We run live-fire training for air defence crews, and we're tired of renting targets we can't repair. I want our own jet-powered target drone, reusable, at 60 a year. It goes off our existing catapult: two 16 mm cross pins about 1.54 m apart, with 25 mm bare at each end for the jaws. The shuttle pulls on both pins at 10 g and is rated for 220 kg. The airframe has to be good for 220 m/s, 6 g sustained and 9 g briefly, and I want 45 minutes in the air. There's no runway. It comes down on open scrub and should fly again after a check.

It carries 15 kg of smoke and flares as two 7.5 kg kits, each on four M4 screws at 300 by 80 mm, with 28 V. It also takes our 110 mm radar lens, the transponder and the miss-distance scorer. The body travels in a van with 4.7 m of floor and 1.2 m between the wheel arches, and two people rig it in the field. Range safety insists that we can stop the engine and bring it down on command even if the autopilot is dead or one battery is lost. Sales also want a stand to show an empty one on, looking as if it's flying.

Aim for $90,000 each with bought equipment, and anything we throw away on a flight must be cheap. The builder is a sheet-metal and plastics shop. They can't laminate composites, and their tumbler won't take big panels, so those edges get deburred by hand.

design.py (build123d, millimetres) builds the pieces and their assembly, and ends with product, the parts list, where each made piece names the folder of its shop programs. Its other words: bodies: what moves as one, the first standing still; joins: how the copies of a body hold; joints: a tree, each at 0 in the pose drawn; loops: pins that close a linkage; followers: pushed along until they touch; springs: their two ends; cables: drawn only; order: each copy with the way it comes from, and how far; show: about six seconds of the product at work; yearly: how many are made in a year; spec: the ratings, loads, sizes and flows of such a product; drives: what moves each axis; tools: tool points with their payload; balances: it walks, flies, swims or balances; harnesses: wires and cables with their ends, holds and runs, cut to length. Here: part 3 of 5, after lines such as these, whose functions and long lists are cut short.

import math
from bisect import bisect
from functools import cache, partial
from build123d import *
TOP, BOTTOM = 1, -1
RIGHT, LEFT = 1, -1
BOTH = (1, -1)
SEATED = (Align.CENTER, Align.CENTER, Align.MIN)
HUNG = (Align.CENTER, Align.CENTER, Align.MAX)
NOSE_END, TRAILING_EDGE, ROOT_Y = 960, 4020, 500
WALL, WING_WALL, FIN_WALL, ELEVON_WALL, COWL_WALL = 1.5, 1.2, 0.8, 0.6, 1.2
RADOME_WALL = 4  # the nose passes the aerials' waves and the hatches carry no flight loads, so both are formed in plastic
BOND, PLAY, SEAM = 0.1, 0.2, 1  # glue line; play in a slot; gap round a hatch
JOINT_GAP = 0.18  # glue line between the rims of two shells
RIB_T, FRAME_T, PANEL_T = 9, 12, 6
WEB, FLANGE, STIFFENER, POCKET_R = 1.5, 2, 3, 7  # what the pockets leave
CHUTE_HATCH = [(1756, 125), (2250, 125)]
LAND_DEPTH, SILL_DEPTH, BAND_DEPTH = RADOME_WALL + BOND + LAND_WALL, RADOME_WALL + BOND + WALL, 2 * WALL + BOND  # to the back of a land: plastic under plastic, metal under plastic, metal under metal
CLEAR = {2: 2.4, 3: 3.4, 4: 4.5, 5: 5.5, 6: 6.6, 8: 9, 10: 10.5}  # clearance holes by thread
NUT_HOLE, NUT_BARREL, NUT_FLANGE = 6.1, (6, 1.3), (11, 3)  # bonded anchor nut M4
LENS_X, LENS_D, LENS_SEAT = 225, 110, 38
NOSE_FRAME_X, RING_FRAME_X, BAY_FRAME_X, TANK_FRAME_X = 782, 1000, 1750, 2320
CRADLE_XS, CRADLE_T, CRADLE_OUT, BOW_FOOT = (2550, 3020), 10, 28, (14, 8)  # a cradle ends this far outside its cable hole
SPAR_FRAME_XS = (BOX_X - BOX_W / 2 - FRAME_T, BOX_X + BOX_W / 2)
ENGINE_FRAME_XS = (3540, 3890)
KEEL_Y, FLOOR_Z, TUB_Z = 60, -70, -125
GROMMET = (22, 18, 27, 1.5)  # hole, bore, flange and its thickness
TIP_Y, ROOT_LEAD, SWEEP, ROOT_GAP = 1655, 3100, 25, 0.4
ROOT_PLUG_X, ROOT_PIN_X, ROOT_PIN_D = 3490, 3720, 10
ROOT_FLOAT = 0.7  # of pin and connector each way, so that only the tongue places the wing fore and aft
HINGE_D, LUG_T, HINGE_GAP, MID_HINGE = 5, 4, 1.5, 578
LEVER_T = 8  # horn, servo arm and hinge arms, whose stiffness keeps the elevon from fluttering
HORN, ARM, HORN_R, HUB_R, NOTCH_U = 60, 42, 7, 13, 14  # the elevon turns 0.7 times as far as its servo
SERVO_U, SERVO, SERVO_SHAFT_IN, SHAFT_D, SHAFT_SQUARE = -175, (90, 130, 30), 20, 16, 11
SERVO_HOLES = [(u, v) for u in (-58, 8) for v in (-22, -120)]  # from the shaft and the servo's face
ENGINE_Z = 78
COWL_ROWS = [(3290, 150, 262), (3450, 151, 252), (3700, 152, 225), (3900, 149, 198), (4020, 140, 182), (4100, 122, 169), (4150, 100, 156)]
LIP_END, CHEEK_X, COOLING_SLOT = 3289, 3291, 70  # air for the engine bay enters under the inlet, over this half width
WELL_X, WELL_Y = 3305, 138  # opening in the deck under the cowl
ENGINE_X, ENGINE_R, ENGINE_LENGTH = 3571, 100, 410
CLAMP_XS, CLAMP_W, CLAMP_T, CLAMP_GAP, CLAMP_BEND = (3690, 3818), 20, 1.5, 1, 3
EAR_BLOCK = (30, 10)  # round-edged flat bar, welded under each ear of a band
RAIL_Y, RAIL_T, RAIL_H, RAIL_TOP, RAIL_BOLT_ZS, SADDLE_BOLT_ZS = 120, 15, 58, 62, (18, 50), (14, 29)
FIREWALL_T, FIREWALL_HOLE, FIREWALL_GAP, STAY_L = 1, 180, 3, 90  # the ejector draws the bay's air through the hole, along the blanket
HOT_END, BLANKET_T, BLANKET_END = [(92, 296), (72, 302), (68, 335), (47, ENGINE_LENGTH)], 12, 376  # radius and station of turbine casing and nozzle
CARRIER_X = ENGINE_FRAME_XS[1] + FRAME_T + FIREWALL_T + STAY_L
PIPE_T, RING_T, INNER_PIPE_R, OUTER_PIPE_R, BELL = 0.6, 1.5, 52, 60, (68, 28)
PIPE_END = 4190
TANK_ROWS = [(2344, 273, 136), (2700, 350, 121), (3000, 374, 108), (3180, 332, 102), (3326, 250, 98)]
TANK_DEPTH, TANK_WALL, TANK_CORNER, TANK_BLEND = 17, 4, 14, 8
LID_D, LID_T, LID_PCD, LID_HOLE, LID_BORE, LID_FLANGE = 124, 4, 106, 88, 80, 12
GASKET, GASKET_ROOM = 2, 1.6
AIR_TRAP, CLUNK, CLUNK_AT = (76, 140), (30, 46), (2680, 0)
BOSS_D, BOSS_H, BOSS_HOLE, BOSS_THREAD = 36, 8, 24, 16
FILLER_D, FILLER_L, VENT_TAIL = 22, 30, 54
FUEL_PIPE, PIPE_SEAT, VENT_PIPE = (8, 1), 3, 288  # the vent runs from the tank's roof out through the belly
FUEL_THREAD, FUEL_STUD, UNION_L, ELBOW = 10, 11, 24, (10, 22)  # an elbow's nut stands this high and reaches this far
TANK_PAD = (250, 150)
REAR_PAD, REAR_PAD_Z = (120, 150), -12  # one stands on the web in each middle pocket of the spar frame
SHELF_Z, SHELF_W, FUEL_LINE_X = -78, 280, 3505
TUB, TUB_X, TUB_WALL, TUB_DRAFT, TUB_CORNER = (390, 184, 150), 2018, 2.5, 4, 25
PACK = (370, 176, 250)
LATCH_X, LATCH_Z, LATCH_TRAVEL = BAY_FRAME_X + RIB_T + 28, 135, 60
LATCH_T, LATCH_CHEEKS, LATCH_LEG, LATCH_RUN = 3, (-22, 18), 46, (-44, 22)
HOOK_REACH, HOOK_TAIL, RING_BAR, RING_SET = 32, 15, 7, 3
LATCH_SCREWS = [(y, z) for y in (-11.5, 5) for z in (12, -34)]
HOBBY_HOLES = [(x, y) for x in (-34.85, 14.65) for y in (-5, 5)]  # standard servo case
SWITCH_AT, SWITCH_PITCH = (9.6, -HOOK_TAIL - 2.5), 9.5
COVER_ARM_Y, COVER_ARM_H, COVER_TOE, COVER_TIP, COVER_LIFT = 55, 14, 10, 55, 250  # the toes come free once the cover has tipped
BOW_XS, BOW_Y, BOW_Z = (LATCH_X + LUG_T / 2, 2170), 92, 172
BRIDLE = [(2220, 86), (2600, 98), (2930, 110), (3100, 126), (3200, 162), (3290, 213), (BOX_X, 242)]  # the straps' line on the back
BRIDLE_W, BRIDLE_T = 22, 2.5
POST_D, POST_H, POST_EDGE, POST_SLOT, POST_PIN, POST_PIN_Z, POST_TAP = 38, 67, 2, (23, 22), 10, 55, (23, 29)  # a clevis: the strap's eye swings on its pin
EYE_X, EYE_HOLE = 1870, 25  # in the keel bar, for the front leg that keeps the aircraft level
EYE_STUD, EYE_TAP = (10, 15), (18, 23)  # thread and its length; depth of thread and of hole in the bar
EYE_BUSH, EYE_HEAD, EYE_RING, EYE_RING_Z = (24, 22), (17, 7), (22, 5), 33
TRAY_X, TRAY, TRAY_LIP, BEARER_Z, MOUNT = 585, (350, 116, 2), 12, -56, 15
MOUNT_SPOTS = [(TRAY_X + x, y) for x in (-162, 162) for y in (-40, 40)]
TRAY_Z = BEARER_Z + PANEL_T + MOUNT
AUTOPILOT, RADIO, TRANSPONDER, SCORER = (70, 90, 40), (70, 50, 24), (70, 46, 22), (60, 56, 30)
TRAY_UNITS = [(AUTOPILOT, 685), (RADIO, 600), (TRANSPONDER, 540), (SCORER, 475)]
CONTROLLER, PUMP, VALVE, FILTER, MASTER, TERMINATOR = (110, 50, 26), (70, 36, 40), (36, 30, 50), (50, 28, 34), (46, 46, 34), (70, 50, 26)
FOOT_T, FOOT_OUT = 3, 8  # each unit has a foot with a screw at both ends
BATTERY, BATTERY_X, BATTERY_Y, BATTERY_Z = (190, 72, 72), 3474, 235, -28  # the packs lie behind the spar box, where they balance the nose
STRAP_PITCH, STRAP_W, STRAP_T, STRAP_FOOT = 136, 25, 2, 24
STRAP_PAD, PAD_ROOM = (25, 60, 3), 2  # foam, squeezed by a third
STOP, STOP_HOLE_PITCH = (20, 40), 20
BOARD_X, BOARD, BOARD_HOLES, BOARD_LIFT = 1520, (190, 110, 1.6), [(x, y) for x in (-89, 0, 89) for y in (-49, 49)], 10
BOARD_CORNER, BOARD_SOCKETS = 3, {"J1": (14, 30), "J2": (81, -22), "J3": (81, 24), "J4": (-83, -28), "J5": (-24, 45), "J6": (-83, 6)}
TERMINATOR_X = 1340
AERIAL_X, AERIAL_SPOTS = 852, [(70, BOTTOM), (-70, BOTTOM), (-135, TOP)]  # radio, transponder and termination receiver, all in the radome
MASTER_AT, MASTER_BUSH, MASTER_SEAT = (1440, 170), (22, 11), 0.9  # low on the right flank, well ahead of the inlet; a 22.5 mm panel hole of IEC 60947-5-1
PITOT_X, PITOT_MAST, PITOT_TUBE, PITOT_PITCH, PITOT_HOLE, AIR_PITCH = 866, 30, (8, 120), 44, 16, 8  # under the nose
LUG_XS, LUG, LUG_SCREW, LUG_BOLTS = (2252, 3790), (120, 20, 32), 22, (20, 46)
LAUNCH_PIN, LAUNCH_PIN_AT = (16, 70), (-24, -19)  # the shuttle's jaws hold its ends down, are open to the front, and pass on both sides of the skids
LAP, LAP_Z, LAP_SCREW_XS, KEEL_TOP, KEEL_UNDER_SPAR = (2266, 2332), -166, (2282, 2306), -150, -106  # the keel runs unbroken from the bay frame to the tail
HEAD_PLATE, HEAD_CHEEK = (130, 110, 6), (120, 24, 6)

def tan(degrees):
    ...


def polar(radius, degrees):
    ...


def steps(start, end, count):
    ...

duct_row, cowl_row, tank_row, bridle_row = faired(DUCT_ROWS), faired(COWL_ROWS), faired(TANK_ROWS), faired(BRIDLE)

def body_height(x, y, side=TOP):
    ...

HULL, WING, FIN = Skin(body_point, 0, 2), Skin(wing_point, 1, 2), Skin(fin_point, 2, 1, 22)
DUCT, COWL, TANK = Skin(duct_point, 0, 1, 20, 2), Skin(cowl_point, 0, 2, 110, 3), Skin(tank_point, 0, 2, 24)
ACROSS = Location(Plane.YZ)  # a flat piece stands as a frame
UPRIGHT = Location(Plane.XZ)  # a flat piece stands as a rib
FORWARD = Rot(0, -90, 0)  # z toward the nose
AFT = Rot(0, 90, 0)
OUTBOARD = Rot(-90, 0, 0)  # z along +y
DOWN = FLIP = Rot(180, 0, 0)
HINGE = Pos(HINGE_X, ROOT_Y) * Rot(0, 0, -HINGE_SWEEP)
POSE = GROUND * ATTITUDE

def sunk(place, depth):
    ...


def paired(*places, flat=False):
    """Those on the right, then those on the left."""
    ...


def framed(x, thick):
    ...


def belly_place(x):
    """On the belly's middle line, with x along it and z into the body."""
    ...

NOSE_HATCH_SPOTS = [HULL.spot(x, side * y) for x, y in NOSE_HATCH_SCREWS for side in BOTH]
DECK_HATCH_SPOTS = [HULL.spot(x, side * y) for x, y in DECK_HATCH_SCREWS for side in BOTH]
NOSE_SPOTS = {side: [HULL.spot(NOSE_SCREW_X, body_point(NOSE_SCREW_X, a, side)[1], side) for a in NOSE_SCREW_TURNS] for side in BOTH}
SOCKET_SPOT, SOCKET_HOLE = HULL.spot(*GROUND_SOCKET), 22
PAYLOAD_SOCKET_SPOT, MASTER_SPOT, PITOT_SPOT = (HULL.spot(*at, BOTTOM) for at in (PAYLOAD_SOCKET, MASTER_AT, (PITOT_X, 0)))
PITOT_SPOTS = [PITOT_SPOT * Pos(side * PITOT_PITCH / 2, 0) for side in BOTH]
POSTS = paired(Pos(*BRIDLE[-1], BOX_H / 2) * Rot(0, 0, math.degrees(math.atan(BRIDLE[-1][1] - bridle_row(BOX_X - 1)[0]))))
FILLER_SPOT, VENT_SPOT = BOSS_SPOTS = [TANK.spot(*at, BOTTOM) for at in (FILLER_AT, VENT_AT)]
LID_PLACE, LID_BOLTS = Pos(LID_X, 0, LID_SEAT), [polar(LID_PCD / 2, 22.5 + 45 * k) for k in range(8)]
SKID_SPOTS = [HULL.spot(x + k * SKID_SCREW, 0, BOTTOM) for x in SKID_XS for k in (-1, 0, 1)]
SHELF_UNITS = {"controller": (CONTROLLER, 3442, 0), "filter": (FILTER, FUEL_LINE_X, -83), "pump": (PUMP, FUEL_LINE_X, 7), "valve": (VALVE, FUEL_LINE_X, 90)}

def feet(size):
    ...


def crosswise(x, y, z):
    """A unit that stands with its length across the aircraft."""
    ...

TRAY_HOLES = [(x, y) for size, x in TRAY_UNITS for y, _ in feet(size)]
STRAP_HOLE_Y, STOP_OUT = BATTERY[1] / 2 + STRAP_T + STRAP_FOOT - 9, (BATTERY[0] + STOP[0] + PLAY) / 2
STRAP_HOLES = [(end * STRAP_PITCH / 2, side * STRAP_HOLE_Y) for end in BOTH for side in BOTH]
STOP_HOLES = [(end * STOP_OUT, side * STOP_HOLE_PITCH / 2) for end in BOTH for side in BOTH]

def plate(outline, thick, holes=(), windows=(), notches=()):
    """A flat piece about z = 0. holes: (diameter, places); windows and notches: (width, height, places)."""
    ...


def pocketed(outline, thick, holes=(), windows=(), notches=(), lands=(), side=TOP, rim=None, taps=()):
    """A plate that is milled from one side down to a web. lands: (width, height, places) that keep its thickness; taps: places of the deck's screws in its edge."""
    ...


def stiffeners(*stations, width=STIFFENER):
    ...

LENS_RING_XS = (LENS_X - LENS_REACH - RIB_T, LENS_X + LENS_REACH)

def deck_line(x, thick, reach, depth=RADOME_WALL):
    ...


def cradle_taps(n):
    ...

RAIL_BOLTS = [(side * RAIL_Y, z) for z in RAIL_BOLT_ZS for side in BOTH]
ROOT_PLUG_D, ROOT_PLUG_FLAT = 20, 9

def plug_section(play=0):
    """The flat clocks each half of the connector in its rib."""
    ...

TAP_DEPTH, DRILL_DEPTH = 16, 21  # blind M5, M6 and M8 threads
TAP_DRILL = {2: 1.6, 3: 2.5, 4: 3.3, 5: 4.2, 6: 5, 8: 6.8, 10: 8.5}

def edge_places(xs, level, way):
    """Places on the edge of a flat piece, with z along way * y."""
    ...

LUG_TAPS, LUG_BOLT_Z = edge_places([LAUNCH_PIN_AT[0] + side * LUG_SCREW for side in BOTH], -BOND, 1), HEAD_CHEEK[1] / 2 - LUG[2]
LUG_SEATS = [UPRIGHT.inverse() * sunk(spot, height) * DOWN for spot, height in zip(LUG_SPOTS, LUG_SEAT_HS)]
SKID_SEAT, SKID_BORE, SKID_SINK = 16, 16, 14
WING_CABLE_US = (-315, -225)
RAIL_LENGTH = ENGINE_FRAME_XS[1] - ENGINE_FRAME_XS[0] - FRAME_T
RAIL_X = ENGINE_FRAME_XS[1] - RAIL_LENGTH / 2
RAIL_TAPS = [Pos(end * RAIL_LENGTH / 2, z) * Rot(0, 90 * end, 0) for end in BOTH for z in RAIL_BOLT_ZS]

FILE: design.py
def make_engine_rail():
    with BuildPart() as rail:
        with BuildSketch():
            with Locations((0, RAIL_TOP - RAIL_H / 2)):
                Rectangle(RAIL_LENGTH, RAIL_H)
                with Locations((-92, 0), (34, 0)):
                    RectangleRounded(96, 34, 8, mode=Mode.SUBTRACT)
                with Locations((124, 0)):
                    Circle(14, mode=Mode.SUBTRACT)
            with Locations(*((x - RAIL_X, z) for x in CLAMP_XS for z in SADDLE_BOLT_ZS)):
                Circle(CLEAR[6] / 2, mode=Mode.SUBTRACT)
        extrude(amount=RAIL_T / 2, both=True)
        with Locations(*RAIL_TAPS):
            CounterBoreHole(TAP_DRILL[6] / 2, 3, TAP_DEPTH, DRILL_DEPTH)
    return rail.part


def bent_section(line, thick, radius):
    """The section of a strip that is bent at the corners of its middle line."""
    with BuildSketch() as section:
        with BuildLine():
            FilletPolyline(*line, radius=radius + thick / 2)
        trace(line_width=thick)
    return section.sketch


CLAMP_EAR, EAR_RISE = RAIL_Y + 9, CLAMP_GAP / 2 + EAR_BLOCK[1]
SADDLE_Y, SADDLE_TOP = RAIL_Y - RAIL_T / 2, ENGINE_Z - CLAMP_GAP / 2
SADDLE_TAPS = [Pos(side * SADDLE_Y, z) * Rot(0, 90 * side, 0) for side in BOTH for z in SADDLE_BOLT_ZS]
EAR_TAPS = edge_places((-RAIL_Y, RAIL_Y), SADDLE_TOP, 1)


def make_engine_saddle():
    """Hangs between the rails by its ears."""
    foot = RAIL_TOP - RAIL_H
    right = [(62, ENGINE_Z - ENGINE_R - 10), (SADDLE_Y, foot), (SADDLE_Y, RAIL_TOP), (CLAMP_EAR, RAIL_TOP), (CLAMP_EAR, SADDLE_TOP)]
    with BuildPart() as saddle:
        with BuildSketch():
            Polygon(*right, *((-y, z) for y, z in right[::-1]), align=None)
            with Locations((0, ENGINE_Z)):
                Circle(ENGINE_R, mode=Mode.SUBTRACT)
        extrude(amount=CLAMP_W / 2, both=True)
        with Locations(*SADDLE_TAPS):
            CounterBoreHole(TAP_DRILL[6] / 2, 3, TAP_DEPTH, DRILL_DEPTH)
        with Locations(*EAR_TAPS):
            Hole(3, SADDLE_TOP - RAIL_TOP)
    return saddle.part


def clamp_turn():
    """The angle above the split at which the hoop ends and the bend to the ear begins."""
    return math.degrees(math.asin((EAR_RISE + CLAMP_T + CLAMP_BEND) / (ENGINE_R + CLAMP_T + CLAMP_BEND)))


def make_engine_clamp():
    turn, low, high = clamp_turn(), EAR_RISE, EAR_RISE + CLAMP_T
    knee = polar(ENGINE_R + CLAMP_T + CLAMP_BEND, turn)[0]
    with BuildPart() as clamp:
        with BuildSketch():
            with BuildLine():
                RadiusArc(polar(ENGINE_R, turn), (knee, low), -CLAMP_BEND - CLAMP_T)
                Polyline((knee, low), (CLAMP_EAR, low), (CLAMP_EAR, high), (knee, high))
                RadiusArc((knee, high), polar(ENGINE_R + CLAMP_T, turn), CLAMP_BEND)
                mirror(about=Plane.YZ)
                for radius in (ENGINE_R, ENGINE_R + CLAMP_T):
                    CenterArc((0, 0), radius, turn, 180 - 2 * turn)
            make_face()
        extrude(amount=CLAMP_W / 2, both=True)
        with Locations(*edge_places((-RAIL_Y, RAIL_Y), high, 1)):
            Hole(CLEAR[6] / 2, 4)
    return clamp.part


EAR_BLOCK_Y = ENGINE_R + CLAMP_T + EAR_BLOCK[0] / 2


def make_ear_block():
    with BuildPart() as block:
        with BuildSketch(Plane.YZ):
            RectangleRounded(*EAR_BLOCK, CLAMP_BEND)
        extrude(amount=CLAMP_W / 2, both=True)
        with Locations((0, RAIL_Y - EAR_BLOCK_Y)):
            Hole(CLEAR[6] / 2)
    return block.part


def make_inlet_cheek():
    """Closes the cowl's front beside the duct."""
    xs = (CHEEK_X, CHEEK_X + PANEL_T)
    middle, ys = sum(xs) / 2, steps(COOLING_SLOT, COWL_ROWS[0][1] + 6, 28)
    roof = [(y, min(COWL.height(x, y, TOP, COWL_WALL + BOND) for x in xs)) for y in ys]
    deck = [(y, HULL.height(CHEEK_X, y, TOP, -BOND)) for y in ys[::7]]
    duct = [tuple(DUCT.under(middle, a, RIGHT, -0.13 - math.hypot(DUCT.normal(middle, a, RIGHT)[0], 0.01) * PANEL_T / 2)[1:]) for a in steps(-0.8, 0.8, 14)]
    with BuildSketch() as outline:
        with BuildLine():
            Spline(*roof)
            Spline(*deck)
            Line(roof[0], deck[0])
            Line(roof[-1], deck[-1])
        make_face()
        with BuildLine():
            Spline(*duct)
            Line(duct[0], duct[-1])
        make_face(mode=Mode.SUBTRACT)
    return plate(outline.sketch, PANEL_T)


def make_firewall():
    """Shuts the bay off from the tailpipe, up to the cowl."""
    reach = WELL_Y - 4
    roof = [(y, COWL.height(ENGINE_FRAME_XS[1] + FRAME_T, y, TOP, COWL_WALL + FIREWALL_GAP)) for y in steps(-reach, reach, 24)]
    with BuildSketch() as outline:
        with BuildLine():
            Spline(*roof)
            Polyline(roof[-1], (reach, -22), (-reach, -22), roof[0])
        make_face()
        fillet(outline.vertices().group_by(Axis.Y)[0], 6)
    return plate(outline.sketch, FIREWALL_T, [(FIREWALL_HOLE, [(0, ENGINE_Z)]), (CLEAR[6], RAIL_BOLTS)])


PIPE_VENTS, CARRIER_EAR_R = 18, 9


def vent_holes():
    return [polar((INNER_PIPE_R + PIPE_T + OUTER_PIPE_R) / 2, 360 * k / (2 * PIPE_VENTS)) for k in range(2 * PIPE_VENTS)]


def make_pipe_carrier():
    """The tailpipe overhangs it, so it stands on two stays a side."""
    ears = [(y, z - ENGINE_Z) for y, z in RAIL_BOLTS]
    with BuildSketch() as outline:
        Circle(OUTER_PIPE_R + 6)
        with Locations(*ears):
            Circle(CARRIER_EAR_R)
        make_hull()
    return plate(outline.sketch, RING_T, [(2 * (INNER_PIPE_R + PIPE_T) + PLAY, [(0, 0)]), (CLEAR[6], ears), (4.5, vent_holes())])


def make_pipe_spacer():
    """The zigzag ring between the two walls of the tailpipe."""
    inner, outer = INNER_PIPE_R + PIPE_T + 0.1, OUTER_PIPE_R - 0.1
    with BuildSketch() as outline:
        Polygon(*(polar(outer + 1.5 if k % 2 else inner + 1.5, 180 * k / PIPE_VENTS) for k in range(2 * PIPE_VENTS)), align=None)
        Polygon(*(polar(outer - 1.5 if k % 2 else inner - 1.5, 180 * k / PIPE_VENTS) for k in range(2 * PIPE_VENTS)), align=None, mode=Mode.SUBTRACT)
        Circle(outer, mode=Mode.INTERSECT)
        Circle(inner, mode=Mode.SUBTRACT)
    return plate(outline.sketch, RING_T)


PIPE_ARC = 359.7  # the rest is the welded seam


def rolled_pipe(radius, length):
    with BuildPart() as pipe:
        with BuildSketch(Plane.XZ):
            with Locations((radius, 0)):
                Rectangle(PIPE_T, length, align=Align.MIN)
        revolve(revolution_arc=PIPE_ARC)
    return pipe.part


INNER_PIPE_X, OUTER_PIPE_X = CARRIER_X - 6, CARRIER_X + RING_T


def make_inner_pipe():
    return rolled_pipe(INNER_PIPE_R, PIPE_END + 4 - INNER_PIPE_X)


def make_outer_pipe():
    return rolled_pipe(OUTER_PIPE_R, PIPE_END - OUTER_PIPE_X)


BELL_BEND = 2
BELL_LINE = [(INNER_PIPE_R - 1, PIPE_T), (INNER_PIPE_R + 4, PIPE_T), BELL]  # inside of the flared mouth: radius, height


def make_bell_mouth():
    (hole, base), (heel, _), (rim, height) = BELL_LINE
    flare = math.degrees(math.atan2(height - base, rim - heel))
    out, down = polar(PIPE_T, 90 - flare)
    with BuildPart() as bell:
        with BuildSketch(Plane.XZ) as section:
            Polygon((hole, 0), (heel + PIPE_T * tan(flare / 2), 0), (rim + out, height - down), *BELL_LINE[::-1], align=None)
            fillet(section.vertices().sort_by_distance((heel, base))[0], BELL_BEND)
            fillet(section.vertices().sort_by_distance((heel, 0))[0], BELL_BEND + PIPE_T)
        revolve()
    return bell.part


# ---------------------------------------------------------------- tank lid, pipe and pads

def lid_disc(thick, bore):
    with BuildSketch() as outline:
        Circle(LID_D / 2)
    return plate(outline.sketch, thick, [(CLEAR[5], LID_BOLTS), (bore, [(0, 0)])])


def make_tank_lid():
    return lid_disc(LID_T, CLEAR[FUEL_THREAD])


def make_lid_gasket():
    return lid_disc(GASKET, LID_HOLE)


def make_vent_pipe():
    with BuildPart() as pipe:
        Cylinder(FUEL_PIPE[0] / 2, VENT_PIPE, align=SEATED)
        Hole(FUEL_PIPE[0] / 2 - FUEL_PIPE[1])
    return pipe.part


TANK_GAPS = (TANK_ROWS[0][0] - TANK_FRAME_X - FRAME_T, SPAR_FRAME_XS[0] + FRAME_T - WEB - TANK_ROWS[-1][0])


def pad(length, width, thick):
    with BuildSketch() as outline:
        RectangleRounded(length, width, min(length, width) / 5)
    return plate(outline.sketch, thick)


def make_front_tank_pad():
    return pad(*TANK_PAD[::-1], TANK_GAPS[0])


def make_rear_tank_pad():
    return pad(*REAR_PAD, TANK_GAPS[1])

# ---------------------------------------------------------------- parachute latch and cover

LATCH_BACK, PIVOT_SEAT, DRIVE_PIN_SEAT = BAY_FRAME_X + RIB_T - LATCH_X, 6.2, 2.98
LATCH_LINE = [(LATCH_BACK + x, LATCH_CHEEKS[k] + (k - 0.5) * LATCH_T) for x, k in ((LATCH_LEG, 0), (LATCH_T / 2, 0), (LATCH_T / 2, 1), (LATCH_LEG, 1))]


def make_latch_housing():
    """About the hook's pivot: x aft, y across, z up."""
    (near, far), (low, high) = LATCH_CHEEKS, LATCH_RUN
    with BuildPart() as housing:
        extrude(Plane.XY.offset(low) * bent_section(LATCH_LINE, LATCH_T, LATCH_T), high - low, dir=(0, 0, 1))
        with Locations(*(Pos(LATCH_BACK, y, z) * FORWARD for y, z in LATCH_SCREWS)):
            Hole(CLEAR[4] / 2, 3)
        with BuildSketch(Plane.XZ.offset(-near)):
            Circle(PIVOT_SEAT / 2)
            with Locations(*SWITCH_HOLES):
                Circle(1)
        extrude(amount=LATCH_T, mode=Mode.SUBTRACT)
        with BuildSketch(Plane.XZ.offset(-far)):
            with Locations((0, HOBBY_MIDDLE)):
                Rectangle(*HOBBY_WINDOW)
            with Locations(*((y, x) for x, y in HOBBY_HOLES)):
                Circle(1.5)
        extrude(amount=-LATCH_T, mode=Mode.SUBTRACT)
    return housing.part


HOBBY_MIDDLE, HOBBY_WINDOW = -10.1, (20.6, 41)
SWITCH_HOLES = [(SWITCH_AT[0], SWITCH_AT[1] + side * SWITCH_PITCH / 2) for side in BOTH]
HOOK_Y, JOURNAL_D = -1, 6
PIVOT = [(2.5, -10), (2.5, -4.2), (1.9, -4.2), (1.9, -2.7), (3, -2.7), (3, 0), (5, 0), (5, 18.9), (2.975, 18.9), (2.975, 23.1), (2.5, 23.1), (2.5, 23.85), (2.975, 23.85), (2.975, 25.5)]  # radius, length


def make_hook_pivot():
    with BuildPart() as pivot:
        with BuildSketch(Plane.XZ):
            Polygon((0, PIVOT[0][1]), *PIVOT, (0, PIVOT[-1][1]), align=None)  # M5 stud, spring arbor, journal, groove for DIN 6799
        revolve()
        ends = pivot.edges().filter_by(GeomType.CIRCLE).group_by(Axis.Z)
        chamfer(ends[0] + ends[-1], 0.5)
    return pivot.part


def make_latch_hook():
    """The beak's underside is an arc about the pivot, so the ring's pull doesn't turn the hook."""
    with BuildSketch() as outline:
        Circle(HOOK_REACH + 7)
        Polygon((-5, 0), (11, 0), (11, 2 * HOOK_REACH), (-5, 2 * HOOK_REACH), align=None, mode=Mode.INTERSECT)
        with BuildSketch(mode=Mode.SUBTRACT):
            Circle(HOOK_REACH)
            with Locations((3, 14)):
                RectangleRounded(30, 30, 2, align=(Align.MAX, Align.MIN), mode=Mode.INTERSECT)
        chamfer(outline.vertices().sort_by_distance((-5, HOOK_REACH))[0], 1.5)  # lead-in
        Circle(11)
        with Locations((0, -HOOK_TAIL / 2)):
            SlotCenterToCenter(HOOK_TAIL, 10, rotation=90)
    return plate(outline.sketch, LUG_T, [(JOURNAL_D, [(0, 0)]), (DRIVE_PIN_SEAT, [(0, -HOOK_TAIL)])])


RING_SCREWS = [(side * 20, BOW_Z + 12) for side in BOTH]


def make_latch_ring():
    bar = LATCH_Z + HOOK_REACH - 0.1
    with BuildSketch() as outline:
        with Locations((0, bar - RING_BAR)):
            RectangleRounded(56, 34, 6, align=(Align.CENTER, Align.MIN))
        with Locations(*RING_SCREWS):
            SlotCenterToCenter(RING_SET, CLEAR[4], rotation=90, mode=Mode.SUBTRACT)  # to set the cover flush
    return plate(outline.sketch, LUG_T, windows=[(16, 10, [(0, bar + 5)])])


ARM_TOP = BOW_Z + 4


def cover_bow(x, holes=(), notches=()):
    line = deck_line(x, FRAME_T, BOW_Y)
    with BuildSketch() as outline:
        with BuildLine():
            Spline(*line)
            Polyline(line[-1], (BOW_Y, BOW_Z - 22), (40, BOW_Z - 22), (28, BOW_Z), (-28, BOW_Z), (-40, BOW_Z - 22), (-BOW_Y, BOW_Z - 22), line[0])
        make_face()
    slots = (LUG_T + PLAY, 4 * COVER_ARM_H, [(side * COVER_ARM_Y, ARM_TOP - 2 * COVER_ARM_H) for side in BOTH])
    return plate(outline.sketch, FRAME_T, holes, notches=[slots, *notches])


def make_front_cover_bow():
    return cover_bow(BOW_XS[0], [(NUT_HOLE, RING_SCREWS)], [(14, 10, [(0, BOW_Z)])])


def make_rear_cover_bow():
    return cover_bow(BOW_XS[1])


def make_cover_arm():
    """A rail under the cover; its toe reaches under the land and holds the rear edge down while the latch is shut."""
    tip, low = CHUTE_HATCH[1][0] + COVER_TOE, ARM_TOP - COVER_ARM_H
    toe = HULL.height(tip, COVER_ARM_Y + LUG_T / 2, TOP, LAND_DEPTH + BOND)
    with BuildSketch() as outline:
        Polygon((BOW_XS[0], low), (tip - 30, low), (tip, toe - 7), (tip, toe), (tip - 16, toe), (tip - 26, ARM_TOP), (BOW_XS[0], ARM_TOP), align=None)
        fillet(outline.vertices().group_by(Axis.X)[-1], 2)
    return plate(outline.sketch, LUG_T)


# ---------------------------------------------------------------- equipment mounts

TRAY_LINE = [(side * (TRAY[1] - TRAY[2]) / 2, z) for side, z in ((LEFT, -TRAY_LIP), (LEFT, TRAY[2] / 2), (RIGHT, TRAY[2] / 2), (RIGHT, -TRAY_LIP))]


def make_avionics_tray():
    length, _, thick = TRAY
    with BuildPart() as tray:
        extrude(Plane.YZ * bent_section(TRAY_LINE, thick, thick), length / 2, both=True)
        with Locations(*((x - TRAY_X, y) for x, y in MOUNT_SPOTS)):
            Hole(CLEAR[4] / 2)
        with Locations(*((x - TRAY_X, y) for x, y in TRAY_HOLES)):
            Hole(CLINCH_HOLE / 2)
    return tray.part


CLINCH_HOLE = 5.4
STRAP_SIDE = (BATTERY[1] + STRAP_T) / 2 + PLAY
STRAP_LINE = [(-STRAP_SIDE - STRAP_FOOT, STRAP_T / 2), (-STRAP_SIDE, STRAP_T / 2), (-STRAP_SIDE, BATTERY[2] + PAD_ROOM + STRAP_T / 2)]
STRAP_LINE += [(-y, z) for y, z in STRAP_LINE[::-1]]


def make_battery_strap():
    with BuildPart() as strap:
        extrude(Plane.YZ * bent_section(STRAP_LINE, STRAP_T, STRAP_T), STRAP_W / 2, both=True)
        with Locations((0, -STRAP_HOLE_Y), (0, STRAP_HOLE_Y)):
            Hole(CLEAR[4] / 2)
    return strap.part


def make_strap_pad():
    return pad(*STRAP_PAD)


def make_battery_stop():
    """With the inner stop off, a pack slides from under its straps into the engine well."""
    with BuildSketch() as outline:
        RectangleRounded(*STOP, 3)
    return plate(outline.sketch, FRAME_T, [(CLEAR[4], [(0, side * STOP_HOLE_PITCH / 2) for side in BOTH])])


BATTERY_BAY, SHELF_TAB = ENGINE_FRAME_XS[0] - SPAR_FRAME_XS[1] - FRAME_T, 40
SHELF_MORTISES = (SHELF_TAB + PLAY, RIB_T + PLAY, [(side * BATTERY_Y, BATTERY_Z - RIB_T / 2) for side in BOTH])


def make_battery_shelf():
    with BuildSketch() as outline:
        RectangleRounded(STRAP_PITCH + STRAP_W + 4, BATTERY_BAY - 4, 4)
        RectangleRounded(2 * STOP_OUT + STOP[0], STOP[1], 3)
        Rectangle(SHELF_TAB, BATTERY_BAY + 2 * FRAME_T - 1)
    return pocketed(outline.sketch, RIB_T, [(NUT_HOLE, STRAP_HOLES + STOP_HOLES)], lands=[stiffeners(0), (1000, STIFFENER, [(0, 0)])], side=BOTTOM)


AERIAL_SHELF, AERIAL_Z = (60, 100), 104


def make_aerial_shelf():
    with BuildSketch() as outline:
        Rectangle(*AERIAL_SHELF)
        fillet(outline.vertices().group_by(Axis.X)[-1], 12)
    return plate(outline.sketch, RIB_T)


def make_power_board():
    with BuildPart() as board:
        with BuildSketch():
            RectangleRounded(*BOARD[:2], BOARD_CORNER)
            with Locations(*BOARD_HOLES):
                Circle(1.6, mode=Mode.SUBTRACT)
        extrude(amount=BOARD[2])
    return board.part


# ---------------------------------------------------------------- bought units

def make_turbojet_case():
    """Along z from the inlet lip: casing, diffuser, shaft tunnel, combustor, tail cone and starter."""
    skin = [(68, 0), (68, 4), (60, 14), (60, 30), (92, 42), (ENGINE_R, 54), (ENGINE_R, 280), *HOT_END]
    passage = [(45, ENGINE_LENGTH), (66, 335), (68, 296), (89, 292), (97, 278), (97, 62), (76, 62), (58, 50), (53, 30), (54, 14), (64, 0)]
    with BuildPart() as case:
        with BuildSketch(Plane.XZ):
            Polygon(*skin, *passage, align=None)
            Polygon((10.03, 76), (86, 76), (86, 84), (24, 90), (24, 280), (42, 286), (42, 302), (10.03, 302), (10.03, 286), (14, 286), (14, 92), (10.03, 92), align=None)
            Polygon((23, 118), (88, 118), (88, 268), (86, 268), (86, 120), (23, 120), align=None)
            Polygon((0, 326), (38, 326), (30, 360), (0, 400), align=None)
            Polygon((0, -24), (10, -21), (17, -10), (17, 22), (0, 22), align=None)
        revolve()
        for count, inner, outer, z, long in ((3, 15, 57, 16, 6), (12, 84, 98, 76, 8), (4, 28, 66.5, 328, 8)):  # struts and diffuser vanes
            with Locations((0, 0, z)), PolarLocations((inner + outer) / 2, count):
                Box(outer - inner, 3, long, align=SEATED)
        with Locations((ENGINE_R + 8, 0, 64)):
            Box(20, 44, 20)  # fuel and electrical connections, on top as it is fitted
    return case.part


def make_turbojet_rotor():
    with BuildPart() as rotor:
        with BuildSketch(Plane.XZ):
            Polygon((0, 24), (14, 24), (20, 50), (40, 67), (72, 72), (72, 75), (16, 75), (16, 75.9), (10, 75.9), (10, 302.1), (16, 302.1), (16, 306), (40, 306), (40, 322), (0, 322), align=None)
        revolve()
        with BuildSketch(*(Plane.XZ.rotated((0, 0, 360 * k / 11)) for k in range(11))):
            Polygon((12, 30), (51, 30), (56, 52), (72, 63), (72, 73), (12, 73), align=None)  # compressor blades
        extrude(amount=0.8, both=True)
        with Locations((0, 0, 314)), PolarLocations(51, 23):
            Box(26, 1.6, 18, rotation=(40, 0, 0))  # turbine blades
    return rotor.part


def make_heat_blanket():
    """Clamped round turbine casing and nozzle; it ends short of the ejector's mouth."""
    shoulder, neck, turbine, nozzle = HOT_END
    end = turbine[0] + (nozzle[0] - turbine[0]) * (BLANKET_END - turbine[1]) / (nozzle[1] - turbine[1])
    outside = [(end + 8, BLANKET_END), (turbine[0] + BLANKET_T, turbine[1]), (neck[0] + BLANKET_T, neck[1] + 6), (shoulder[0], neck[1])]
    with BuildPart() as blanket:
        with BuildSketch(Plane.XZ):
            Polygon(shoulder, neck, turbine, (end, BLANKET_END), *outside, align=None)
        revolve()
    return blanket.part


def make_elevon_servo_case():
    """The shaft runs along +y from the face at y = 0."""
    with BuildPart() as case:
        with Locations((SERVO_SHAFT_IN, 0)):
            Box(*SERVO, align=(Align.MAX, Align.MAX, Align.CENTER))
        fillet(case.edges().filter_by(Axis.Z), 5)
        with Locations(*SERVO_HOLES):
            Hole(CLEAR[4] / 2)
        with Locations(OUTBOARD):
            Hole(SHAFT_D / 2 + 0.03, 17)
        with Locations(Pos(WING_CABLE_US[1] - SERVO_U, -SERVO[1]) * OUTBOARD):
            Box(14, 14, 4, align=HUNG)  # socket
    return case.part


def make_elevon_servo_shaft():
    with BuildPart() as shaft:
        with Locations((0, 0, 3)):
            Cylinder(SHAFT_D / 2, 20, align=HUNG)
        with BuildSketch(Plane.XY.offset(3)):
            Rectangle(SHAFT_SQUARE, SHAFT_SQUARE)
        extrude(amount=LEVER_T - 0.2)
        with Locations((0, 0, 3 + LEVER_T)):
            Hole(2.5, 12)
    return shaft.part


def make_latch_servo_case():
    with BuildPart() as case:
        with Locations((HOBBY_MIDDLE, 0, 10)):
            Box(40.4, 20, 36.7, align=HUNG)
        with Locations((HOBBY_MIDDLE, 0)):
            Box(54.5, 20, 2.5, align=SEATED)
        with Locations(*HOBBY_HOLES):
            Hole(2.2)
        with Locations((0, 0, 10)):
            Cylinder(6.5, 1.6, align=SEATED)
            Hole(3, 6)
    return case.part


def make_latch_servo_horn():
    with BuildPart() as horn:
        with Locations((0, 0, 4)):
            Cylinder(2.95, 10, align=SEATED)
        with BuildSketch(Plane.XY.offset(13)):
            with Locations((-HOOK_TAIL / 2, 0)):
                SlotCenterToCenter(HOOK_TAIL + 2, 9)
            with Locations((-HOOK_TAIL, 0)):
                SlotCenterToCenter(2, 3.1, mode=Mode.SUBTRACT)  # the drive pin finds its own radius
        extrude(amount=3.5)
    return horn.part


def make_latch_switch_case():
    with BuildPart() as case:
        with Locations((0, 2.2)):
            Box(19.8, 10.2, 6.4, align=SEATED)
        with Locations(*((x, -5.4, 3.2) for x in (-8, 0.8, 8))):
            Box(0.5, 5, 3.2)
        with GridLocations(SWITCH_PITCH, 0, 2, 1):
            Hole(1.175)
        with Locations(Pos(-2.5, 7.3, 3.2) * OUTBOARD):
            Hole(1.05, 2.4)
    return case.part


def make_latch_switch_plunger():
    with BuildPart() as plunger:
        with Locations(Pos(-2.5, 8.1, 3.2) * OUTBOARD):
            Cylinder(1, 3, align=HUNG)
    return plunger.part


SPRING_R, SPRING_WIRE, SPRING_LONG = 6.2, 1, 7


def make_hook_spring():
    """A torsion spring about z: one leg bears on the housing's back below the pivot, the other on the front of the drive pin, which winds the coil up as the hook opens."""
    with BuildPart() as spring:
        Cylinder(SPRING_R + SPRING_WIRE / 2, SPRING_LONG, align=SEATED)
        for leg, z in zip(SPRING_LEGS, (0.6, SPRING_LONG - 0.6)):
            with BuildLine(Plane.XY.offset(z)):
                wire = FilletPolyline(*leg, radius=2 * SPRING_WIRE) if len(leg) > 2 else Line(*leg)
            with BuildSketch(Plane((*leg[0], z), z_dir=wire % 0)):
                Circle(SPRING_WIRE / 2)
            sweep()
        Hole(SPRING_R - SPRING_WIRE / 2)
    return spring.part


SPRING_LEGS = [(polar(SPRING_R - 0.1, 128), (-23, -11), (-24.6, -20)), (polar(SPRING_R - 0.1, -33), (-4, -17.6))]


def make_rod_end_body():
    with BuildPart() as body:  # ISO 12240-4, M5
        Cylinder(8, 6)
        with Locations(Pos(27, 0) * AFT):
            Cylinder(4.5, 20.5, align=HUNG)
            Hole(2.5, 11)
        Sphere(5.585, mode=Mode.SUBTRACT)
    return body.part


def make_rod_end_ball():
    with BuildPart() as ball:
        Sphere(5.555)
        Box(12, 12, 8, mode=Mode.INTERSECT)
        Hole(2.5)
    return ball.part


ROD_LENGTH, ROD_SLOPE = math.hypot(SERVO_U, HORN - ARM), math.degrees(math.atan((HORN - ARM) / SERVO_U))
PUSHROD, PUSHROD_THREAD = round(ROD_LENGTH) - 2 * 18, 16


def make_pushrod():
    with BuildPart() as rod:
        Cylinder(2.5, PUSHROD, align=SEATED)
        chamfer(rod.edges().filter_by(GeomType.CIRCLE), 0.5)
    return rod.part


SOCKET_H = 6


def boxed_unit(size, sockets=(), coax=()):
    """A cased unit on a foot, with its sockets on top."""
    length, width, height = size
    with BuildPart() as unit:
        Box(length, width, height, align=SEATED)
        fillet(unit.edges().filter_by(Axis.Z), 3)
        with BuildSketch():
            SlotCenterToCenter(length + 2 * FOOT_OUT, 14)
            with Locations(*feet(size)):
                Circle(CLEAR[4] / 2, mode=Mode.SUBTRACT)
        extrude(amount=FOOT_T)
        for x, y in sockets:
            with Locations((x, y, height)):
                Box(20, 12, SOCKET_H, align=SEATED)
        for x, y in coax:
            with Locations((x, y, height)):
                Cylinder(3.2, SOCKET_H, align=SEATED)
    return unit.part


AUTOPILOT_SOCKETS, UNIT_SOCKET, UNIT_COAX = [(0, -30), (-18, 30)], (-18, 0), (22, 0)
CONTROLLER_SOCKETS = [(-40, 0), (-8, 0), (30, 0)]


AIR_NIPPLES = [Pos(side * AIR_PITCH, -AUTOPILOT[1] / 2 - SOCKET_H, AUTOPILOT[2] / 2) * UPRIGHT for side in BOTH]
PITOT_NIPPLES = [Pos(0, -side * AIR_PITCH / 2, -12) * DOWN for side in BOTH]


def make_autopilot():
    with BuildPart() as autopilot:
        add(boxed_unit(AUTOPILOT, AUTOPILOT_SOCKETS, [UNIT_COAX]))
        with Locations(*AIR_NIPPLES):
            Cylinder(2, SOCKET_H, align=HUNG)
            Hole(1, SOCKET_H)
    return autopilot.part


def make_pitot_probe():
    """Total pressure at the tip, static pressure at the cross holes; each has its nipple inside the skin."""
    d, length = PITOT_TUBE
    with BuildPart() as probe:
        with BuildSketch():
            SlotCenterToCenter(PITOT_PITCH, PITOT_HOLE + 2)
            with GridLocations(PITOT_PITCH, 0, 2, 1):
                Circle(CLEAR[4] / 2, mode=Mode.SUBTRACT)
        extrude(amount=FOOT_T)
        with BuildSketch():
            SlotOverall(20, 5)
        extrude(amount=PITOT_MAST)
        with Locations(Pos(12 - length, 0, PITOT_MAST) * AFT):
            Cylinder(d / 2, length, align=SEATED)
            Cone(1.6, d / 2, d, align=HUNG)
            Hole(1, 2 * d)
        with Locations(Pos(12 - length + 5 * d, 0, PITOT_MAST) * OUTBOARD):
            Hole(0.5)
        with Locations(*PITOT_NIPPLES):
            Cylinder(2, 12, align=HUNG)
            Hole(1, 12)
    return probe.part


def make_radio():
    return boxed_unit(RADIO, [UNIT_SOCKET], [UNIT_COAX])


def make_transponder():
    return boxed_unit(TRANSPONDER, [UNIT_SOCKET], [UNIT_COAX])


def make_miss_distance_indicator():
    return boxed_unit(SCORER, [UNIT_SOCKET], [UNIT_COAX])


def make_termination_unit():
    return boxed_unit(TERMINATOR, [UNIT_SOCKET], [UNIT_COAX])


def make_engine_controller():
    return boxed_unit(CONTROLLER, CONTROLLER_SOCKETS)


PORT_Z, PORT_BOSS = 20, 3


def fuel_unit(size, coil=False):
    """A round body on a foot that lies across it, with a tapped port at each end."""
    length, width, height = size
    with BuildPart() as unit:
        add(boxed_unit((width, 16, PORT_Z - 4)), rotation=(0, 0, 90))
        with Locations(Pos(0, 0, PORT_Z) * AFT):
            Cylinder(width / 2, length - 2)
            Cylinder(8, length + 2 * PORT_BOSS)
        if coil:
            with Locations((0, 0, PORT_Z)):
                Cylinder(11, height - PORT_Z, align=SEATED)
        with Locations(Pos(0, 0, PORT_Z) * AFT):
            Hole(3)
        with Locations(*fuel_ports(size)):
            Hole(FUEL_THREAD / 2, FUEL_STUD + 2)
    return unit.part


def fuel_ports(size):
    """Inlet and outlet, each with z out of it and x up."""
    return [Location(Plane((side * (size[0] / 2 + PORT_BOSS), 0, PORT_Z), x_dir=(0, 0, 1), z_dir=(side, 0, 0))) for side in (-1, 1)]


def make_fuel_filter():
    return fuel_unit(FILTER)


def make_fuel_pump():
    return fuel_unit(PUMP, coil=True)


def make_fuel_valve():
    return fuel_unit(VALVE, coil=True)


def make_fuel_union():
    with BuildPart() as union:
        with Locations((0, 0, UNION_L / 2)):
            Cylinder(FUEL_THREAD / 2, UNION_L + 2 * FUEL_STUD)
        with BuildSketch():
            RegularPolygon(7, 6, major_radius=False)
        extrude(amount=UNION_L)
        Hole(3)
    return union.part


ELBOW_MOUTH = Pos(ELBOW[1], 0, ELBOW[0]) * AFT


def make_feed_fitting():
    rise, reach = ELBOW
    with BuildPart() as elbow:
        Cylinder(FUEL_THREAD / 2, FUEL_STUD, align=HUNG)
        Box(14, 14, rise + 7, align=SEATED)
        with BuildSketch(Plane(ELBOW_MOUTH)):
            RegularPolygon(7, 6, major_radius=False)  # compression nut
        extrude(amount=-12)
        with Locations(ELBOW_MOUTH):
            Cylinder(6, reach, align=HUNG)
            Hole(3, reach)
        with Locations((0, 0, -FUEL_STUD)):
            Hole(3.2, FUEL_STUD + rise + 4)
    return elbow.part


TRAP_INLET = Pos(-30, 0, -AIR_TRAP[1] - 7) * FORWARD


def make_air_trap():
    """Hangs under the lid. It feeds from its middle, so air that the clunk lets in doesn't reach the pump."""
    d, length = AIR_TRAP
    with BuildPart() as trap:
        Cylinder(d / 2, length, align=HUNG)
        fillet(trap.edges().filter_by(GeomType.CIRCLE), 4)
        with Locations((0, 0, -2)):
            Cylinder(d / 2 - 2, length - 4, align=HUNG, mode=Mode.SUBTRACT)
        Cylinder(8, length / 2, align=HUNG)
        CounterBoreHole(3.2, FUEL_THREAD / 2, FUEL_STUD, length / 2 + 1)
        with Locations((0, 0, -length)):
            Cylinder(8, 14, align=HUNG)
        with Locations(TRAP_INLET):
            Cylinder(4.5, 30, align=HUNG)
            Hole(3, 30)
        with Locations((0, 0, -length)):
            Hole(3.5, 11)
    return trap.part


def make_clunk():
    d, length = CLUNK
    with BuildPart() as clunk:
        Cylinder(d / 2, length)
        fillet(clunk.edges().filter_by(GeomType.CIRCLE), 8)
        Hole(3)
    return clunk.part


def make_tank_flange():
    with BuildPart() as flange:
        Cylinder(LID_D / 2, LID_FLANGE, align=SEATED)
        Cylinder(LID_HOLE / 2 - BOND, TANK_WALL, align=HUNG)
        Hole(LID_BORE / 2)
        with Locations(*((x, y, LID_FLANGE) for x, y in LID_BOLTS)):
            Hole(2.5, LID_FLANGE - 2)
    return flange.part


BOSS_LIFT = 0.15


def make_tank_boss():
    with BuildPart() as boss:
        Cylinder(BOSS_D / 2, BOSS_H - BOSS_LIFT, align=HUNG)
        Cylinder(BOSS_HOLE / 2 - BOND / 2, BOSS_H + TANK_WALL, align=HUNG)
        Hole(BOSS_THREAD / 2)
    return boss.part


def boss_fitting():
    """Stud and hexagon of a fitting that seals on a boss by an O-ring."""
    with BuildPart() as fitting:
        Cylinder(BOSS_THREAD / 2, FUEL_STUD, align=HUNG)
        with BuildSketch():
            RegularPolygon(12, 6, major_radius=False)
        extrude(amount=6)
    return fitting.part


SEAL_PRESS = 0.08


def make_vent_fitting():
    with BuildPart() as vent:
        add(boss_fitting())
        Cylinder(4.5, VENT_TAIL, align=SEATED)
        Hole(3)
        with Locations((0, 0, PIPE_SEAT)):
            Cylinder((FUEL_PIPE[0] - SEAL_PRESS) / 2, PIPE_SEAT + FUEL_STUD, align=HUNG, mode=Mode.SUBTRACT)
    return vent.part


def make_fuelling_coupling():
    with BuildPart() as coupling:  # it ends inside the skin, so the tank is free to move
        add(boss_fitting())
        Cylinder(FILLER_D / 2, FILLER_L, align=SEATED)
        with Locations((0, 0, FILLER_L)):
            Hole(7, 14)
    return coupling.part


def make_battery():
    with BuildPart() as pack:
        Box(*BATTERY, align=SEATED)
        fillet(pack.edges().filter_by(Axis.X), 5)
        with Locations((BATTERY[0] / 2, 0, BATTERY[2] - 22)):
            Box(2 * SOCKET_H, 20, 12)
    return pack.part


MASTER_PLUG = Pos(MASTER[0] / 2 + SOCKET_H, 0, -MASTER[2] + 6) * ACROSS


def make_master_switch_case():
    """Its shoulder lies on the skin's inside at z = 0."""
    d, length = MASTER_BUSH
    with BuildPart() as case:
        with Locations((0, 0, -4)):
            Box(*MASTER, align=HUNG)
        fillet(case.edges().filter_by(Axis.Z), 3)
        Cylinder(15, 4, align=HUNG)
        Cylinder(d / 2, length, align=SEATED)
        with Locations(MASTER_PLUG):
            Box(12, 12, SOCKET_H, align=HUNG)
        with Locations((0, 0, length)):
            Hole(6.05, 12)
        with Locations((0, 0, length - 12)):
            Cylinder(8.2, 3.1, align=SEATED, mode=Mode.SUBTRACT)
    return case.part


def make_master_switch_key():
    with BuildPart() as key:
        Cylinder(6, 24)
        with Locations((0, 0, -12)):
            Cylinder(8, 3, align=SEATED)  # the collar keeps it in the case
        with BuildSketch(Plane.XY.offset(1)):
            SlotOverall(21, 7)
        extrude(amount=14)
    return key.part


def make_radar_lens():
    with BuildPart() as lens:
        Sphere(LENS_D / 2)
    return lens.part


PUCK, BLADE, PATCH = (24, 14), (110, 12, 14), (60, 24, 12)


def make_satellite_aerial():
    with BuildPart() as puck:
        Cylinder(*PUCK, align=SEATED)
        fillet(puck.edges().group_by(Axis.Z)[-1], 4)
    return puck.part


def make_strip_aerial():
    with BuildPart() as aerial:
        Box(*BLADE, align=SEATED)
        fillet(aerial.edges().filter_by(Axis.Z), 3)
    return aerial.part


def make_scoring_aerial():
    with BuildPart() as aerial:
        Box(*PATCH, align=SEATED)
        fillet(aerial.edges().filter_by(Axis.Z), 3)
    return aerial.part


CONNECTOR_BACK = 14


def root_connector(nose):
    """Half of a blind-mate pair; the mating face is z = 0."""
    with BuildPart() as half:
        extrude(plug_section(), -FRAME_T)
        with Locations((0, 0, -FRAME_T)):
            Cylinder(ROOT_PLUG_D / 2 + 3, 3, align=HUNG)
            Cylinder(7, CONNECTOR_BACK, align=HUNG)
        if nose:
            Cylinder(6.9, 8, align=SEATED)
            chamfer(half.edges().group_by(Axis.Z)[-1], 1)
        else:
            Hole(6.9 + ROOT_FLOAT, 9)
    return half.part


def make_root_socket():
    return root_connector(False)


def make_root_plug():
    return root_connector(True)


def make_ground_socket():
    with BuildPart() as socket:
        with Locations((0, 0, 0.15)):  # on its sealant
            Cylinder(SOCKET_HOLE / 2 - 0.05, 36, align=HUNG)
            Cylinder(17, 2.5, align=SEATED)  # its cap
        chamfer(socket.edges().group_by(Axis.Z)[-1], 1.5)
        with Locations((0, 0, 2.65)):
            Box(16, 2, 2, mode=Mode.SUBTRACT)
    return socket.part


def make_payload_socket():
    return make_ground_socket()


def make_parachute():
    with BuildPart() as pack:
        Box(*PACK, align=SEATED)
        fillet(pack.edges(), TUB_CORNER + 5)
        with Locations((0, 0, PACK[2])):
            Cylinder(42, 66, align=SEATED)  # the pilot chute, packed on its spring
        with Locations((EYE_X - TUB_X, 0)):
            Sphere(EYE_POCKET, mode=Mode.SUBTRACT)  # the soft pack lies over the eye
    return pack.part


EYE_POCKET = 76


def make_bridle_eye():
    with BuildPart() as eye:  # a load ring M10 that swivels and folds into the pull of the leg
        Cylinder(EYE_STUD[0] / 2, EYE_STUD[1], align=HUNG)
        Cylinder(EYE_BUSH[0] / 2, EYE_BUSH[1], align=SEATED)
        with BuildSketch(Plane.XY.offset(EYE_BUSH[1])):
            RegularPolygon(EYE_HEAD[0] / 2, 6, major_radius=False)
        extrude(amount=EYE_HEAD[1])
        with Locations(Pos(0, 0, EYE_RING_Z) * UPRIGHT):
            Torus(*EYE_RING)
    return eye.part


def bridle(side):
    """A webbing strap that lies on the back, from the parachute bay to its sewn eye round the pin of its post."""
    corners, sections = [(-1, 0), (1, 0), (1, 1), (-1, 1)], []
    for x in steps(BRIDLE[0][0] - 2, BRIDLE[-1][0] - 70, 16):
        y = bridle_row(x)[0]
        out = Plane(HULL.spot(x, y))
        ahead = Vector(1, bridle_row(x + 1)[0] - y, 0)
        across = out.z_dir.cross(ahead).normalized()
        sections.append(Wire.make_polygon([out.origin + across * (u * BRIDLE_W / 2) + out.z_dir * (JOINT_GAP + v * BRIDLE_T) for u, v in corners]))
    pin, eye = POSTS[0] * Pos(0, 0, POST_PIN_Z), POST_PIN / 2 + BOND + BRIDLE_T
    throat = Wire.make_polygon([(pin * Pos(-POST_D / 2, u * BRIDLE_W / 2, v * BRIDLE_T - eye)).position for u, v in corners])
    with BuildPart() as strap:
        add(Solid.make_loft(sections))
        add(Solid.make_loft([sections[-1], throat], ruled=True))
        with BuildSketch(Plane(pin * UPRIGHT)):
            Circle(eye)
            Polygon((-POST_D / 2, -eye), (0, -eye), polar(eye, 135), (-POST_D / 2, BRIDLE_T - eye), align=None)
            Circle(eye - BRIDLE_T, mode=Mode.SUBTRACT)
        extrude(amount=BRIDLE_W / 2, both=True)
        with Locations(Pos(*BRIDLE[0], body_height(*BRIDLE[0]) + 1.5) * Rot(-math.degrees(math.atan2(*tuple(Plane(HULL.spot(*BRIDLE[0])).z_dir)[1:])), 0, 0)):
            Box(BRIDLE_T, BRIDLE_W - 6, 12, align=HUNG)
    return strap.part if side == RIGHT else mirror(strap.part, Plane.XZ)


def make_right_bridle():
    return bridle(RIGHT)


def make_left_bridle():
    return bridle(LEFT)


# ---------------------------------------------------------------- standard parts

HEADS = {"cap": {3: (5.5, 3), 4: (7, 4), 5: (8.5, 5), 6: (10, 6), 8: (13, 8), 10: (16, 10), 2: (3.8, 2)},
         "button": {3: (5.7, 1.65), 4: (7.6, 2.2), 5: (9.5, 2.75), 6: (10.5, 3.3), 8: (14, 4.4), 10: (17.5, 5.5)}, "sunk": {4: (8.96, 2.48), 6: (13.44, 3.72)}}
FLATS = {3: 5.5, 4: 7, 5: 8, 6: 10, 8: 13, 22: 27}


@cache
def make_screw(head, d, length):
    across, high = HEADS[head][d]
    with BuildPart() as screw:
        Cylinder(d / 2, length, align=HUNG)
        if head == "cap":
            Cylinder(across / 2, high, align=SEATED)
        elif head == "button":
            Cylinder(across / 2, high, align=SEATED)
            fillet(screw.edges().group_by(Axis.Z)[-1], 0.85 * high)
        else:
            Cone(d / 2, across / 2, high, align=HUNG)
        with BuildSketch(Plane.XY.offset(0 if head == "sunk" else high)):
            RegularPolygon(d * (0.4 if head == "cap" else 0.31), 6, major_radius=False)
        extrude(amount=-0.55 * high, mode=Mode.SUBTRACT)
    return screw.part


@cache
def make_nut(d, height):
    with BuildPart() as nut:
        with BuildSketch():
            RegularPolygon(FLATS[d] / 2, 6, major_radius=False)
            Circle(d / 2, mode=Mode.SUBTRACT)
        extrude(amount=height)
    return nut.part


@cache
def make_lock_nut(d):
    hexagon, height = {4: (3.2, 5), 5: (4.7, 6.2), 8: (6.8, 9.2)}[d]
    with BuildPart() as nut:
        add(make_nut(d, hexagon))
        with Locations((0, 0, hexagon)):
            Cone(0.47 * FLATS[d], 0.4 * FLATS[d], height - hexagon, align=SEATED)
        Hole(d / 2)
    return nut.part


@cache
def make_ring(bore, outside, height):
    with BuildPart() as ring:
        Cylinder(outside / 2, height, align=SEATED)
        Hole(bore / 2)
    return ring.part


@cache
def make_dowel(d, length):
    with BuildPart() as pin:
        Cylinder(d / 2, length, align=SEATED)
        chamfer(pin.edges().filter_by(GeomType.CIRCLE), d / 10)
    return pin.part


@cache
def make_standoff(d, length, stud):
    with BuildPart() as standoff:
        with BuildSketch():
            RegularPolygon(FLATS[d] / 2, 6, major_radius=False)
        extrude(amount=length)
        Cylinder(d / 2, stud, align=HUNG)
        with Locations((0, 0, length)):
            Hole(d / 2, 2 * d)
    return standoff.part


POST_WASHER = (10.5, 20, 2)


def make_shoulder_screw():
    with BuildPart() as screw:  # ISO 7379, 10 x 40
        Cylinder(POST_PIN / 2 - 0.02, POST_D + POST_WASHER[2], align=HUNG)
        Cylinder(4, POST_D + POST_WASHER[2] + 13, align=HUNG)
        Cylinder(8, 7, align=SEATED)
        with BuildSketch(Plane.XY.offset(7)):
            RegularPolygon(2.5, 6, major_radius=False)
        extrude(amount=-4, mode=Mode.SUBTRACT)
    return screw.part


def make_e_clip():
    with BuildPart() as clip:
        add(make_ring(5, 11, 0.7))
        with Locations((4, 0)):
            Box(8, 4.2, 2, mode=Mode.SUBTRACT)
    return clip.part


def make_anchor_nut(flange=NUT_FLANGE[0]):
    """Its flange is bonded behind the panel at z = 0, its barrel stands in the hole."""
    with BuildPart() as nut:
        Cylinder(NUT_BARREL[0] / 2, NUT_BARREL[1], align=SEATED)
        Cylinder(flange / 2, NUT_FLANGE[1], align=HUNG)
        Hole(2)
    return nut.part


def make_clinch_nut():
    with BuildPart() as nut:
        Cylinder(3.95, 2, align=SEATED)
        Cylinder(CLINCH_HOLE / 2, 0.9, align=HUNG)
        Hole(2)
    return nut.part


def make_rubber_mount():
    with BuildPart() as mount:
        Cylinder(MOUNT / 2, MOUNT, align=SEATED)
        Cylinder(2, 10, align=HUNG)
        with Locations((0, 0, MOUNT)):
            Hole(2, 5)
    return mount.part


@cache
def make_grommet(panel):
    hole, bore, flange, lip = GROMMET
    with BuildPart() as grommet:
        Cylinder(hole / 2, panel)
        with Locations((0, 0, (panel + lip) / 2), (0, 0, -(panel + lip) / 2)):
            Cylinder(flange / 2, lip)
        Hole(bore / 2)
    return grommet.part


TIE_MOUNT_H = 10


def tie_mount(foot):
    with BuildPart() as mount:
        extrude(foot, 1.5)
        Box(14, 6, TIE_MOUNT_H, align=SEATED)
        with Locations((0, 0, TIE_MOUNT_H - 2)):
            Box(7, 8, 4, align=HUNG, mode=Mode.SUBTRACT)
    return mount.part


def make_tie_mount():
    return tie_mount(Circle(9))


def make_trunk_mount():
    return tie_mount(SlotOverall(42, 18))


# ---------------------------------------------------------------- where the copies stand

def copies(piece, places):
    return [POSE * place * piece for place in places]


def behind(places, depth):
    return [sunk(place, depth) for place in places]


def facing_back(places, depth):
    return [sunk(place, depth) * DOWN for place in places]


def in_frame(x, thick, holes):
    return [framed(x, thick) * Pos(y, z) for y, z in holes]


def rib_at(y):
    return paired(Pos(0, y) * UPRIGHT, flat=True)


def along_hinge(u, v, z, way):
    """With z along the hinge line, outboard or inboard."""
    return HINGE * Pos(u, v, z) * Rot(-90 * way, 0, 0)


FLOOR_TOP, SHELF_TOP, TRAY_TOP = FLOOR_Z + PANEL_T, SHELF_Z + PANEL_T, TRAY_Z + TRAY[2]
LATCH, ENGINE, FIN_PLACE = Pos(LATCH_X, 0, LATCH_Z), Pos(ENGINE_X, 0, ENGINE_Z) * AFT * Rot(0, 0, 180), Pos(0, TIP_Y)
LATCH_SERVO = LATCH * Location(Plane((0, LATCH_CHEEKS[1] + LATCH_T + 2.5, 0), x_dir=(0, 0, 1), z_dir=(0, -1, 0)))
LATCH_SWITCH = LATCH * Location(Plane((SWITCH_AT[0], LATCH_CHEEKS[0], SWITCH_AT[1]), x_dir=(0, 0, -1), z_dir=(0, 1, 0)))
PIVOT_PLACE = LATCH * Pos(0, LATCH_CHEEKS[0]) * OUTBOARD
MASTER_PLACE, BOARD_PLACE = sunk(MASTER_SPOT, WALL + MASTER_SEAT), Pos(BOARD_X, 0, FLOOR_TOP + BOARD_LIFT)
TRAY_PLACES = [crosswise(x, 0, TRAY_TOP) for _, x in TRAY_UNITS]
SHELF_PLACES = {name: crosswise(x, y, SHELF_TOP) for name, (_, x, y) in SHELF_UNITS.items()}
FUEL_PORTS = [SHELF_PLACES[name] * port for name in ("filter", "pump", "valve") for port in fuel_ports(SHELF_UNITS[name][0])]
LID_TOP, BOSS_FACES = sunk(LID_PLACE, -LID_FLANGE - GASKET_ROOM - LID_T), behind(BOSS_SPOTS, -BOSS_H)
ELBOWS, UNIONS = [LID_TOP * Rot(0, 0, -45), FUEL_PORTS[0], FUEL_PORTS[-1]], FUEL_PORTS[2:4]
TRAP_PLACE, CLUNK_PLACE = sunk(LID_TOP, LID_T), sunk(TANK.spot(*CLUNK_AT, BOTTOM), TANK_WALL + CLUNK[0] / 2 + BOND) * AFT
LID_SCREWS = [LID_TOP * Pos(at) for at in LID_BOLTS]
BATTERY_PLACES = paired(Pos(BATTERY_X, BATTERY_Y, BATTERY_Z) * Rot(0, 0, -90))
STRAPS = [place * Pos(end * STRAP_PITCH / 2, 0) for place in BATTERY_PLACES for end in BOTH]
STRAP_SCREWS = [place * Pos(x, y, STRAP_T) for place in BATTERY_PLACES for x, y in STRAP_HOLES]
STOP_SCREWS = [place * Pos(x, y, FRAME_T) for place in BATTERY_PLACES for x, y in STOP_HOLES]
BATTERY_NUTS = [place * Pos(x, y, -RIB_T) for place in BATTERY_PLACES for x, y in STRAP_HOLES + STOP_HOLES]

TERMINATOR_PLACE, PATCH_PLACE = crosswise(TERMINATOR_X, 0, FLOOR_TOP), Pos(LENS_RING_XS[1] + RIB_T, 0, LENS_SEAT + 16) * ACROSS
PITOT_SCREWS = behind(PITOT_SPOTS, -FOOT_T - BOND)
PUCK_PLACE = Pos(NOSE_FRAME_X + RIB_T + AERIAL_SHELF[0] / 2, 0, AERIAL_Z + RIB_T)
AERIAL_PLACES = [sunk(HULL.spot(AERIAL_X, y, side), RADOME_WALL + PLAY) * FLIP for y, side in AERIAL_SPOTS]
ROOT_SOCKETS, ROOT_PLUGS = paired(Pos(ROOT_PLUG_X, ROOT_Y) * OUTBOARD), paired(Pos(ROOT_PLUG_X, ROOT_Y + ROOT_GAP) * UPRIGHT)

NOSE_SCREWS = behind(NOSE_SPOTS[TOP] + NOSE_SPOTS[BOTTOM], 0.12)
HATCH_SCREWS = behind(NOSE_HATCH_SPOTS + DECK_HATCH_SPOTS, 0.12)
HATCH_NUTS = behind(HATCH_SCREWS[:len(NOSE_HATCH_SPOTS)], LAND_DEPTH + BOND / 2) + behind(HATCH_SCREWS[len(NOSE_HATCH_SPOTS):], SILL_DEPTH + BOND / 2)
LUG_SCREWS = [UPRIGHT * seat for seat in LUG_SEATS]
LAUNCH_PINS = [belly_place(x) * UPRIGHT * Pos(*LAUNCH_PIN_AT, -LAUNCH_PIN[1] / 2) for x in LUG_XS]
KEEL_SCREWS = [Pos(x, 0, KEEL_TOP) for x in LAP_SCREW_XS]
BOW_SCREWS = [framed(x, CRADLE_T) * sunk(tap, -BOW_FOOT[1]) for n, x in enumerate(CRADLE_XS) for tap in cradle_taps(n)]
SKID_SCREWS = behind(SKID_SPOTS, (SKID_SINK - HEADS["sunk"][6][0]) / 2 - SKID_SEAT)
HEAD_CHEEKS = [belly_place(x) * Pos(0, (LUG[1] + HEAD_CHEEK[2]) / 2, LUG_BOLT_Z) * UPRIGHT for x in LUG_XS]
STAND_BOLTS = [place * Pos(x, 0, -HEAD_CHEEK[2] / 2) * DOWN for place in HEAD_CHEEKS for x in LUG_BOLTS]
